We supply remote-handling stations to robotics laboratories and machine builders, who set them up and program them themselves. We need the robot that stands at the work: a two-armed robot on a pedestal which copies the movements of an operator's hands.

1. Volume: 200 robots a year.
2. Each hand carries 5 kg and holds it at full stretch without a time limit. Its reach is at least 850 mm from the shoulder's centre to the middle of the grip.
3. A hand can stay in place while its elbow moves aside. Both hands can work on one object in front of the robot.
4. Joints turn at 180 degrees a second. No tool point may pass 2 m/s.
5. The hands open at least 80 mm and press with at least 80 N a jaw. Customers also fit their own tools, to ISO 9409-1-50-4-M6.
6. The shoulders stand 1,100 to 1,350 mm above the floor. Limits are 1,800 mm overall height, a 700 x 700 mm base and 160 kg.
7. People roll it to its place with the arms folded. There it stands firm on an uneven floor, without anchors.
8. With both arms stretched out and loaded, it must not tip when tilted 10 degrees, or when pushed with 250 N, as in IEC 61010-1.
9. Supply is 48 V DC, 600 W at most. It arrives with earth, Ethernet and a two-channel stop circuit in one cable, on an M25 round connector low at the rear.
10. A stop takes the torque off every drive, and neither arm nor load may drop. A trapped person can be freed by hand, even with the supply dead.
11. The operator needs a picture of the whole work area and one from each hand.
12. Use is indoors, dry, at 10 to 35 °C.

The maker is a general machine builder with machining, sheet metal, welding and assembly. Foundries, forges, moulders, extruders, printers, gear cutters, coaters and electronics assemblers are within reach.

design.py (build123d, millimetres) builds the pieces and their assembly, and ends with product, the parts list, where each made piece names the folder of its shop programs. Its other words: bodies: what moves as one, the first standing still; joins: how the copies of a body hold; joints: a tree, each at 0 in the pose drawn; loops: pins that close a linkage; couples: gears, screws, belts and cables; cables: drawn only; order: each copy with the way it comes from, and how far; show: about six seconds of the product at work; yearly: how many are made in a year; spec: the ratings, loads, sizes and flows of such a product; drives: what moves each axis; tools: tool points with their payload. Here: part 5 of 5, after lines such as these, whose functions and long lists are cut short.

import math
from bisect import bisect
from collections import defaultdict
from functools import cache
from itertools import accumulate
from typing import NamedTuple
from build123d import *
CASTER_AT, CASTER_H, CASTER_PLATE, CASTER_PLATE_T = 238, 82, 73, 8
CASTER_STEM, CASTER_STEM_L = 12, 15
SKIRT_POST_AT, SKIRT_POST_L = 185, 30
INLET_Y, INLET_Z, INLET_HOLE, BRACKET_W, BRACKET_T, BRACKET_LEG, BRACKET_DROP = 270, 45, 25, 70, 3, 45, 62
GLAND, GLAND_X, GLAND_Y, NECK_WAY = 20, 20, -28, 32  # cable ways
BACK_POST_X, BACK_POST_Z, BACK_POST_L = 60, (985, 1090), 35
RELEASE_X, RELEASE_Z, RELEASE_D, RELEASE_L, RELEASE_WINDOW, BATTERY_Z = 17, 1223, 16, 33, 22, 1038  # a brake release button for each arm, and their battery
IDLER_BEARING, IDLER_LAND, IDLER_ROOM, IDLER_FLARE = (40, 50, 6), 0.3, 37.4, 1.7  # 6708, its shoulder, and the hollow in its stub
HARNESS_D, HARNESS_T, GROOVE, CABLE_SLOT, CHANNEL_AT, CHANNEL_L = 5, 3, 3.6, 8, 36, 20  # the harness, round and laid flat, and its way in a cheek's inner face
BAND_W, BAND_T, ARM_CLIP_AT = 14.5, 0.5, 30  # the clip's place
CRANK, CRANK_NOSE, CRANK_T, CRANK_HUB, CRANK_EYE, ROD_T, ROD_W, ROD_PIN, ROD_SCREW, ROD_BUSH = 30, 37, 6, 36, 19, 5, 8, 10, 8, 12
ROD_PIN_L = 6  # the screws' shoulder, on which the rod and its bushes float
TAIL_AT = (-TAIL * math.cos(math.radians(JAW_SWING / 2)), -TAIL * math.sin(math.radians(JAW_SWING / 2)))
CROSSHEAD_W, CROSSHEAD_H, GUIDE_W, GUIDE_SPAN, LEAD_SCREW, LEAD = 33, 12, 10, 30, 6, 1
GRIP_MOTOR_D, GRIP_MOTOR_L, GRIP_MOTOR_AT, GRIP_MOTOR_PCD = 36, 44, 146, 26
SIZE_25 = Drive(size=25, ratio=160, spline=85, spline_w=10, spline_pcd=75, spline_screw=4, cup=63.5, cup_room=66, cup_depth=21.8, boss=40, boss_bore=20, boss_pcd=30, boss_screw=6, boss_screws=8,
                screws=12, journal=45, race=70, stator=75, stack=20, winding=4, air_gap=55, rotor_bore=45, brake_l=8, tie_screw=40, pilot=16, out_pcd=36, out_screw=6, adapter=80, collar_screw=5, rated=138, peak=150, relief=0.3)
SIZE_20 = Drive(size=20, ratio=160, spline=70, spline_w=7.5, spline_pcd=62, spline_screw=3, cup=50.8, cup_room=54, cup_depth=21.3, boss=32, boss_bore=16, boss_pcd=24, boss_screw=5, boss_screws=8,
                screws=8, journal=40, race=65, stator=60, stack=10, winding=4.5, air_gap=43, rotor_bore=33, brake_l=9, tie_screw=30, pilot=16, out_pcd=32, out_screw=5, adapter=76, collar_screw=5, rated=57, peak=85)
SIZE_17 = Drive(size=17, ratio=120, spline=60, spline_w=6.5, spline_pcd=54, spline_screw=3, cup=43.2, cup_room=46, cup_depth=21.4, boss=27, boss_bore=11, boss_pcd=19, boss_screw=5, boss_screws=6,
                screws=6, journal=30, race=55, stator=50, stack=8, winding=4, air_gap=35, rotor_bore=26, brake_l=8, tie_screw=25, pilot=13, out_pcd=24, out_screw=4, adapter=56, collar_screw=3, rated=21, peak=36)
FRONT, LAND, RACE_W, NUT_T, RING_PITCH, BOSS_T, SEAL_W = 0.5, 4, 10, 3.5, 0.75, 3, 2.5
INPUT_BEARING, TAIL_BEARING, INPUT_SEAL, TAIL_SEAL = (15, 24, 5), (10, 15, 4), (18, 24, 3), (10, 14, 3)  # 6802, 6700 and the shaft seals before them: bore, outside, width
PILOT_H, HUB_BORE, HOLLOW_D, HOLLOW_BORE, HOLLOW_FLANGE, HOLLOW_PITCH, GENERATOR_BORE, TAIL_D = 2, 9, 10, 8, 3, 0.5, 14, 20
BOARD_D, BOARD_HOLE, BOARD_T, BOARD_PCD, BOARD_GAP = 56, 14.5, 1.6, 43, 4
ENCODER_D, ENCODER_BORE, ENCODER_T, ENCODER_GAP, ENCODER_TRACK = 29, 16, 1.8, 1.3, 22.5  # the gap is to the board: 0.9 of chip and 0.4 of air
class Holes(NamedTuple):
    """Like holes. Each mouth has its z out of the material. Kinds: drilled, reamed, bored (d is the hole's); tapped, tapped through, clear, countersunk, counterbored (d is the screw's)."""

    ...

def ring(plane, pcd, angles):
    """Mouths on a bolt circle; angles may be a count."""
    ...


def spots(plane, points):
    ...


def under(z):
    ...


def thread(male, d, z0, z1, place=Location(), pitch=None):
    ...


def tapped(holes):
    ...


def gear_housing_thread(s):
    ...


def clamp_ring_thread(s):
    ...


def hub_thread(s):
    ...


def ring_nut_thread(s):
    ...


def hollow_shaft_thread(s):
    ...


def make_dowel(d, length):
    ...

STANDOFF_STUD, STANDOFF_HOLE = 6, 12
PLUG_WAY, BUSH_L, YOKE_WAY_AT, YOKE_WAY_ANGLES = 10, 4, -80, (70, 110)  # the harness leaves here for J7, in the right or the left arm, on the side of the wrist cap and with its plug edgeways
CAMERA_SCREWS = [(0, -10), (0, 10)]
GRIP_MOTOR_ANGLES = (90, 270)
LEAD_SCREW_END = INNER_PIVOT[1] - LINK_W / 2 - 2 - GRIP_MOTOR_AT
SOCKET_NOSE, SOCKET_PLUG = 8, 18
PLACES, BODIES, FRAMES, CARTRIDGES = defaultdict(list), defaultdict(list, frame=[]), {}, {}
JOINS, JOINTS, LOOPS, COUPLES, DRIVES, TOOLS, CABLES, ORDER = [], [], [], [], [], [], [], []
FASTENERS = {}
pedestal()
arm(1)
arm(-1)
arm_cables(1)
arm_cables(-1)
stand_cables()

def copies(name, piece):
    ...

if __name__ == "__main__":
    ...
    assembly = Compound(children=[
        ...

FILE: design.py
        *copies("Dowel 4x40", make_dowel(4, 40)),  # Dowel 4x40
        *copies("Dowel 5x12", make_dowel(5, 12)),  # Dowel 5x12
        *copies("Dowel 6x12", make_dowel(6, 12)),  # Dowel 6x12
        *copies("Dowel 6x14", make_dowel(6, 14)),  # Dowel 6x14
        *copies("Dowel 6x16", make_dowel(6, 16)),  # Dowel 6x16
        *copies("Dowel 8x16", make_dowel(8, 16)),  # Dowel 8x16
    ])

GREY, BLACK, DARK, ANODISED = "#8e9092 paint", "#222324 paint", "#3b3e40 paint", "#1e1f20 anodised aluminium"
CAST, PRINTED, STEEL, ALLOY = "aluminium A356", "PA12", "mild steel S235", "aluminium 6061-T6"
REDUCER_GRAMS, MOTOR_GRAMS, BRAKE_GRAMS = {25: (205, 62, 150), 20: (105, 40, 85), 17: (68, 30, 48)}, {25: (345, 122), 20: (138, 54), 17: (83, 32)}, {25: (160, 19), 20: (105, 10), 17: (55, 5)}
MOTOR_TORQUE, BRAKE_TORQUE, ROLLER_GRAMS = {25: 1.2, 20: 0.5, 17: 0.25}, {25: 0.8, 20: 0.4, 17: 0.25}, {45: (70, 98), 40: (62, 88), 30: (49, 71)}
REDUCER_TORQUE = {25: "rated 87, mean load to 140, peak 229", 20: "rated 52, mean load to 64, peak 120", 17: "rated 31, mean load to 51, peak 70"}
SEAL = "shaft seal {} x {} x {}, single lip".format


def made(piece, material, finish, **more):
    return {piece: {"folder": piece.lower().replace(" ", "_"), "material": material, "finish": finish, **more}}


def bought(piece, name, material, finish, grams, **more):
    return {piece: {"bought": name, "material": material, "finish": finish, "grams": grams, **more}}


def cartridge_pieces(s):
    size, (spline, cup, plug), (stator, rotor), (coil, disc), (inner, outer) = f" {s.size}", REDUCER_GRAMS[s.size], MOTOR_GRAMS[s.size], BRAKE_GRAMS[s.size], ROLLER_GRAMS[s.journal]
    reducer = (f"strain wave reducer, high-torque cup set {s.size}, {s.ratio} to 1, {REDUCER_TORQUE[s.size]} N m, boss drilled for {s.boss_screws} M{s.boss_screw}, "
               f"hollow wave generator of bore {GENERATOR_BORE} with its hub ground to {INPUT_SEAL[0]}")
    motor = f"frameless torque motor {s.stator} x {s.stack}, bore {s.rotor_bore}, {MOTOR_TORQUE[s.size]} N m, 48 V, with thermistor"
    brake = f"flat spring-applied brake {BRAKE_TORQUE[s.size]} N m, 24 V 5 W, {s.stator - 2} x {s.brake_l}, {s.carrier} over three lugs for M2.5 on {s.rim_pcd}"
    roller = f"crossed roller bearing {s.journal} x {s.race} x {RACE_W}, split outer ring"
    return (made("Gear housing" + size, ALLOY, "#4a4c4e anodised aluminium" if s is SIZE_20 else ANODISED, threads=[gear_housing_thread(s)])
            | made("Motor flange" + size, ALLOY, "aluminium") | made("Motor carrier" + size, ALLOY, "aluminium") | made("Board holder" + size, ALLOY, "aluminium")
            | made("Clamp ring" + size, "steel C45", "blackened steel", threads=[clamp_ring_thread(s)]) | made("Ring nut" + size, "steel C45", "bright steel", threads=[ring_nut_thread(s)])
            | made("Output hub" + size, "aluminium 7075-T6", ANODISED, threads=[hub_thread(s)]) | made("Link adapter" + size, "aluminium 7075-T6", "aluminium")
            | made("Hollow shaft" + size, "steel C45", "bright steel", threads=[hollow_shaft_thread(s)]) | made("Rotor shaft" + size, "aluminium 7075-T6", "aluminium")
            | bought("Circular spline" + size, reducer, "cast iron", "grey steel", spline)
            | bought("Flexspline" + size, reducer, "alloy steel", "bright steel", cup) | bought("Wave generator" + size, reducer, "bearing steel", "bright steel", plug)
            | bought("Stator" + size, motor, "laminated silicon steel, potted copper", "copper", stator) | bought("Rotor" + size, motor, "steel ring with neodymium magnets", "nickel", rotor)
            | bought("Brake" + size, brake, "steel", "zinc steel", coil) | bought("Brake disc" + size, brake, "steel with linings", "blackened steel", disc)
            | bought("Roller bearing inner ring" + size, roller, "bearing steel", "ground steel", inner) | bought("Roller bearing outer ring" + size, roller, "bearing steel", "ground steel", outer)
            | bought("Lip seal" + size, SEAL(*s.seal), "rubber NBR", "black rubber", 2))


CASTER = f"levelling caster, 50 mm wheel, 250 kg, stem M{CASTER_STEM} x {CASTER_STEM_L}"
GRIP_MOTOR = "brushless planetary gear motor 36 mm with driver, 24 V 3 A, 0.5 N m, with collared lead screw M6 x 1"
THRUST, FLANGED = "thrust ball bearing F6-14, 6 x 14 x 5, static 2.2 kN", "flanged ball bearing F6905, 25 x 42 x 9, static 4.5 kN"
IDLER = "thin section ball bearing 6708 2RS, {} x {} x {}, static 2.2 kN".format(*IDLER_BEARING)
ENCODER = f"nonius encoder magnet ring {ENCODER_D} mm, axial, two tracks of 32 and 31 pole pairs"
STOP = "one-piece latching mushroom stop switch, 22 mm bush, 2 NC, 24 V 3 A"
RELEASE = "flush stainless push switch, momentary, 16 mm bush, 1 NO, 48 V 3 A"
INLET = "circular connector M25, panel, 48 V 35 A, earth, Ethernet, two stop channels and reset"
PIECES = (
    made("Ballast plate", STEEL, BLACK) | made("Riser", STEEL, BLACK) | made("Column foot", STEEL, DARK) | made("Column", STEEL, "#2f3234 paint") | made("Column head", STEEL, DARK) | made("Cap plate", ALLOY, "aluminium")
    | made("Skirt", "ABS", GREY) | made("Deck", "steel DC01", DARK) | made("Inlet bracket", STEEL, "zinc steel") | made("Stop bracket", STEEL, "yellow paint") | made("Chest plate", "aluminium 5052-H32", "aluminium")
    | made("Shoulder plate", ALLOY, "aluminium") | made("Top plate", "aluminium 5052-H32", "aluminium") | made("Neck post", ALLOY, "aluminium") | made("Head plate", "aluminium 5052-H32", "aluminium")
    | made("Torso front", "ABS", GREY) | made("Torso back", "ABS", GREY) | made("Shell bracket", PRINTED, "white plastic") | made("Neck cover", "ABS", GREY) | made("Head", "ABS", GREY) | made("Head lid", PRINTED, GREY)
    | made("Arm base", CAST, BLACK) | made("Shoulder housing", CAST, BLACK) | made("Idler cover", ALLOY, ANODISED) | made("Fork drive half", CAST, GREY) | made("Fork idler half", CAST, GREY)
    | made("Pivot cap", PRINTED, "#58595b paint") | made("Upper arm", CAST, GREY) | made("Elbow cap", PRINTED, GREY) | made("Forearm", CAST, GREY) | made("Forearm cover", PRINTED, GREY)
    | made("Wrist yoke", CAST, BLACK) | made("Yoke cover", PRINTED, BLACK) | made("Wrist drum", CAST, BLACK) | made("Wrist cap", PRINTED, BLACK) | made("Flange bracket", CAST, BLACK)
    | made("Wrist crank", "steel C45", "blackened steel") | made("Wrist lever", "steel C45", "blackened steel") | made("Wrist rod", "steel C45", "blackened steel") | made("Trunnion", "steel C45", "blackened steel")
    | made("Camera bracket", PRINTED, BLACK) | made("Gripper drum", ALLOY, "aluminium") | made("Gripper body", CAST, "#ececec paint") | made("Gripper plate", PRINTED, "#ececec paint")
    | made("Outer link", ALLOY, "#b3202f anodised aluminium") | made("Inner link", ALLOY, "#b3202f anodised aluminium") | made("Finger", ALLOY, "#34372f anodised aluminium")
    | made("Grip pad", "rubber NBR", "black rubber") | made("Crosshead", "phosphor bronze", "bronze") | made("Grip release wheel", ALLOY, "#b3202f anodised aluminium") | made("Driver board", "FR4", "green") | made("Cable guide", "PA6 V0", "white plastic")
    | cartridge_pieces(SIZE_25) | cartridge_pieces(SIZE_20) | cartridge_pieces(SIZE_17) | FASTENERS
    | {f"Bearing 6802 {part} ring": {"bought": "BEARING 6802", "finish": "ground steel"} for part in ("inner", "outer")}
    | bought("Bearing 6708 inner ring", IDLER, "bearing steel", "ground steel", 9) | bought("Bearing 6708 outer ring", IDLER, "bearing steel", "ground steel", 14)
    | bought("Bearing 6700 inner ring", "thin section ball bearing 6700, 10 x 15 x 4", "bearing steel", "ground steel", 0.8) | bought("Bearing 6700 outer ring", "thin section ball bearing 6700, 10 x 15 x 4", "bearing steel", "ground steel", 1.2)
    | bought("Input seal", SEAL(*INPUT_SEAL), "rubber NBR", "black rubber", 1.6) | bought("Tail seal", SEAL(*TAIL_SEAL), "rubber NBR", "black rubber", 0.6)
    | bought("Cable tie", "cable tie 2.5 x 100, nylon, 80 N", "pa66", "black plastic", 0.3, flexible=True) | bought("Hole plug", f"ribbed hole plug {PLUG_WAY} mm, flat head", "PA6", "black plastic", 0.4)
    | bought("Bearing F6905 inner ring", FLANGED, "bearing steel", "ground steel", 17) | bought("Bearing F6905 outer ring", FLANGED, "bearing steel", "ground steel", 29)
    | bought("Thrust bearing shaft ring", THRUST, "bearing steel", "ground steel", 1.3) | bought("Thrust bearing housing ring", THRUST, "bearing steel", "ground steel", 2.2)
    | bought("Motor magnet ring", f"{ENCODER}, on a cap of bore {TAIL_D}", "bonded ferrite on steel", "black plastic", 7) | bought("Brake hub", f"octagon hub for flat brakes, bore {TAIL_D}", "steel", "blackened steel", 15)
    | bought("Output magnet ring", f"{ENCODER}, on a hub M10 x 0.5 with locking patch", "bonded ferrite on steel", "black plastic", 8, threads=[thread(False, HOLLOW_D, 1, -BOARD_T - ENCODER_GAP - 1, pitch=HOLLOW_PITCH)])
    | bought("Rod bush", "flanged plain bush 10 x 12 x 5.5, with a preloaded PTFE liner", "phosphor bronze", "bronze", 2)
    | bought("Shoulder screw", f"low-head shoulder screw {ROD_PIN} x {ROD_PIN_L}, M{ROD_SCREW}, with locking patch", "alloy steel", "blackened steel", 9, threads=[thread(True, ROD_SCREW, 0, 0.2 - CRANK_T)])
    | bought("Gripper socket", "panel socket M8, 4 poles, 30 V 4 A, thread M10 x 0.75", "brass", "nickel", 6, threads=[thread(True, 10, 0, -6), thread(True, 8, 2, SOCKET_NOSE, pitch=1)])
    | bought("Gripper plug", "moulded cable plug M8, 4 poles, 30 V 4 A", "PA6", "black plastic", 2, threads=[thread(False, 8, 3, SOCKET_NOSE, pitch=1)])
    | bought("Gripper motor", GRIP_MOTOR, "steel", "bright steel", 225, threads=tapped(Holes("tapped", 3, 5, ring(Plane.XY, GRIP_MOTOR_PCD, GRIP_MOTOR_ANGLES))))
    | bought("Gripper lead screw", GRIP_MOTOR, "stainless steel 304", "bright steel", 15, threads=[thread(True, LEAD_SCREW, 14, LEAD_SCREW_END)])
    | bought("Wrist camera", "stereo depth camera 42 x 42, USB 5 V 1.5 W", "aluminium", "#2b2b2d plastic", 55, threads=tapped(Holes("tapped", 3, 6, spots(under(0), CAMERA_SCREWS))))
    | bought("Head camera", "wide-angle camera, USB 5 V 2 W", "ABS", "black plastic", 80)
    | bought("Caster plate", CASTER, "steel", "zinc steel", 330, threads=[thread(True, CASTER_STEM, CASTER_H, CASTER_H + CASTER_STEM_L)])
    | bought("Caster frame", CASTER, "aluminium A380", "#e4e2d8 paint", 260) | bought("Caster wheel", CASTER, "PA6", "black plastic", 55)
    | bought("Caster adjuster", CASTER, "PA6", "#c8323c plastic", 25, threads=[thread(False, 10, 43, 58, pitch=1.5)]) | bought("Caster foot", CASTER, "steel with a rubber pad", "#4a4a48 paint", 90, threads=[thread(True, 10, 43, 61, pitch=1.5)])
    | bought("Inlet", INLET, "brass", "nickel", 70, threads=[thread(True, INLET_HOLE, 0, -16, pitch=1.5)]) | bought("Inlet nut", "lock nut M25 x 1.5", "brass", "nickel", 10, threads=[thread(False, INLET_HOLE, 0, 4, pitch=1.5)])
    | bought("Stop button", STOP, "PA6", "red plastic", 55, threads=[thread(True, 22, 0, -14, pitch=1.5)]) | bought("Stop button nut", "panel nut M22 x 1.5", "PA6", "black plastic", 3, threads=[thread(False, 22, 0, -7, pitch=1.5)])
    | bought("Grommet", "rubber grommet, cable 10, hole 13, panel 3", "rubber EPDM", "black rubber", 0.6) | bought("Cable clip", "cable clamp for 10 mm, with a boss for M4", "PA6", "black plastic", 0.8)
    | bought("Collar band", f"self-adhesive cover strip {BAND_W} x {BAND_T}, from the roll", "PVC", "#8e9092 plastic", 2.6, flexible=True)
    | bought("Cable channel", f"self-adhesive cable channel for 3 x 7 mm, {CHANNEL_L} long", "PVC", "black plastic", 0.2)
    | bought("Contactor", "safety contactor, two poles 48 V DC 30 A, mirror contact, coil 24 V 3 W", "PA6", "grey plastic", 320) | bought("Converter", "DC converter 48 V to 24 V 10 A, enclosed", "aluminium", "aluminium", 250)
    | bought("Fuse terminals", "fused terminal block, 12 ways, 48 V 40 A", "PA6", "blue plastic", 110) | bought("Gateway", "Ethernet gateway for two CAN FD buses and four USB cameras, 24 V 10 W", "aluminium", ANODISED, 190)
    | bought("Braking resistor", "braking resistor 6 ohm 60 W with 52 V chopper, soft start and 2200 uF 100 V, 48 V 20 A", "aluminium", "aluminium", 170)
    | bought("Safety relay", "safety relay, PL e, two channels, monitored reset, five make contacts and one break contact 48 V 8 A, 24 V 3 W", "PA6", "yellow plastic", 170)
    | bought("Release battery", "buffer battery module, NiMH 24 V 0.8 Ah, with charger, 5 A fuse and two diode outputs", "ABS", "black plastic", 330)
    | bought("Release button", RELEASE, "stainless steel 304", "stainless steel", 16, threads=[thread(True, RELEASE_D, 0, -15, pitch=1)]) | bought("Release button nut", "panel nut M16 x 1", "brass", "nickel", 2.4, threads=[thread(False, RELEASE_D, 0, -3, pitch=1)])
    | bought("Cable gland", "cable gland M20 x 1.5, cable 7 to 13 mm", "PA6", "grey plastic", 13, threads=[thread(True, GLAND, 0, -8)]) | {"Clinch stud": {"bought": "STUD M4x12", "finish": DARK}}

    | bought("Skirt standoff", f"hexagon standoff M4 x {SKIRT_POST_L}, female at both ends", "steel", "zinc steel", 8, threads=[thread(False, 4, 0, STANDOFF_HOLE), thread(False, 4, SKIRT_POST_L, SKIRT_POST_L - STANDOFF_HOLE)])
    | bought("Back standoff", f"hexagon standoff M4 x {BACK_POST_L}, male and female", "steel", "zinc steel", 11, threads=[thread(True, 4, 0, -STANDOFF_STUD), thread(False, 4, BACK_POST_L, BACK_POST_L - STANDOFF_HOLE)])
    | {f"Insert {size}": {"bought": f"INSERT {size}", "finish": "brass"} for size in ("M3x6", "M4x8")})

GRIP = round(-2 * TAIL_AT[1], 1)
product = {
    "name": "Two-arm teleoperated robot on a pedestal",
    "yearly": 200,
    "pieces": PIECES,
    "bodies": dict(BODIES),
    "joins": JOINS,
    "joints": JOINTS,
    "loops": LOOPS,
    "couples": COUPLES,
    "drives": DRIVES,
    "tools": TOOLS,
    # Rails: 48 V, 35 A from the inlet to the fuse terminals, whose earth way is bonded to the cap plate. Each arm's 48 V, 15 A goes over its own 15 A fuse, through a pole of both contactors in series,
    # and through its own braking resistor, which also holds its soft start and bulk capacitor and stays on the arm when the contactors open. 24 V, 10 A from the converter (7.5 A fuse) feeds gateway, cameras and safety relay.
    # The stop button's two contacts and the operator's two, in the supply cable, are the safety relay's two channels (yellow cables). It watches both contactors' mirror contacts, and closes only on the operator's reset.
    # Its contacts feed the two coils, the grippers' 24 V (4 A fuse each) and, one each, the arms' SAFE lines (48 V, 2 A fuse; 47 ohm on each board keep the inrush to 7 A). SAFE alone feeds the brakes, gate drivers and controllers, so a stop closes every brake
    # and takes the torque off all 16 drives, whatever the motors feed back; the grippers' screws lock themselves and keep their load.
    # To free someone after a stop or with no supply, an arm's release button is held: the 24 V battery, which the converter keeps charged, then feeds that arm's SAFE line (1.9 A; white cables, with their
    # return through the safety relay's break contact). At 24 V the controllers open the brakes and short the windings above 20 degrees a second, so the arm is moved by hand with its contactors open.
    # Each arm's red harness (48 V and return on three cores and three 6.5 A contacts each; SAFE; CAN pair) runs from board to board through the hollow shafts; J7's board has a terminator on its pads instead.
    # Each of the 14 driver boards feeds its motor (yellow lead: three phases, 12 A rated at J1 and J2, 9 A at most at the others, and 13 A peak, and the thermistor) and its brake (white lead, 24 V by pulse width), and reads a magnet ring on each of its sides.
    # The gateway takes Ethernet from the inlet (green) and gives CAN with SAFE to each J1 (blue), USB to the head camera, and, in each wrapped black cable, USB to the wrist camera and the switched 24 V with RS485 to the gripper.
    "cables": CABLES,
    "order": ORDER,
    "show": [
        {"move": {"left grip": GRIP, "right grip": GRIP, "left J1": -25, "right J1": 8, "left J3": -45, "right J3": 40, "left J7": 45, "right J7": -45}, "seconds": 1.3},
        {"move": {"left J4": 35, "right J4": -35, "left J2": -12, "right J2": 18, "left J6": 20, "right J6": -20}, "seconds": 1.1},
        {"move": {"left grip": 3, "right grip": 3}, "seconds": 0.9},
        {"move": {"left J1": -55, "right J1": 35, "left J4": 10, "right J4": -10, "left J5": 70, "right J5": -70, "left J7": 90, "right J7": -90}, "seconds": 1.4},
        {"move": {f"{name} {joint}": 0 for name in ("left", "right") for joint in ("J1", "J2", "J3", "J4", "J5", "J6", "J7", "grip")}, "seconds": 1.5}],
    "spec": {"grams": 122000, "volts": 48, "watts": 600},
}
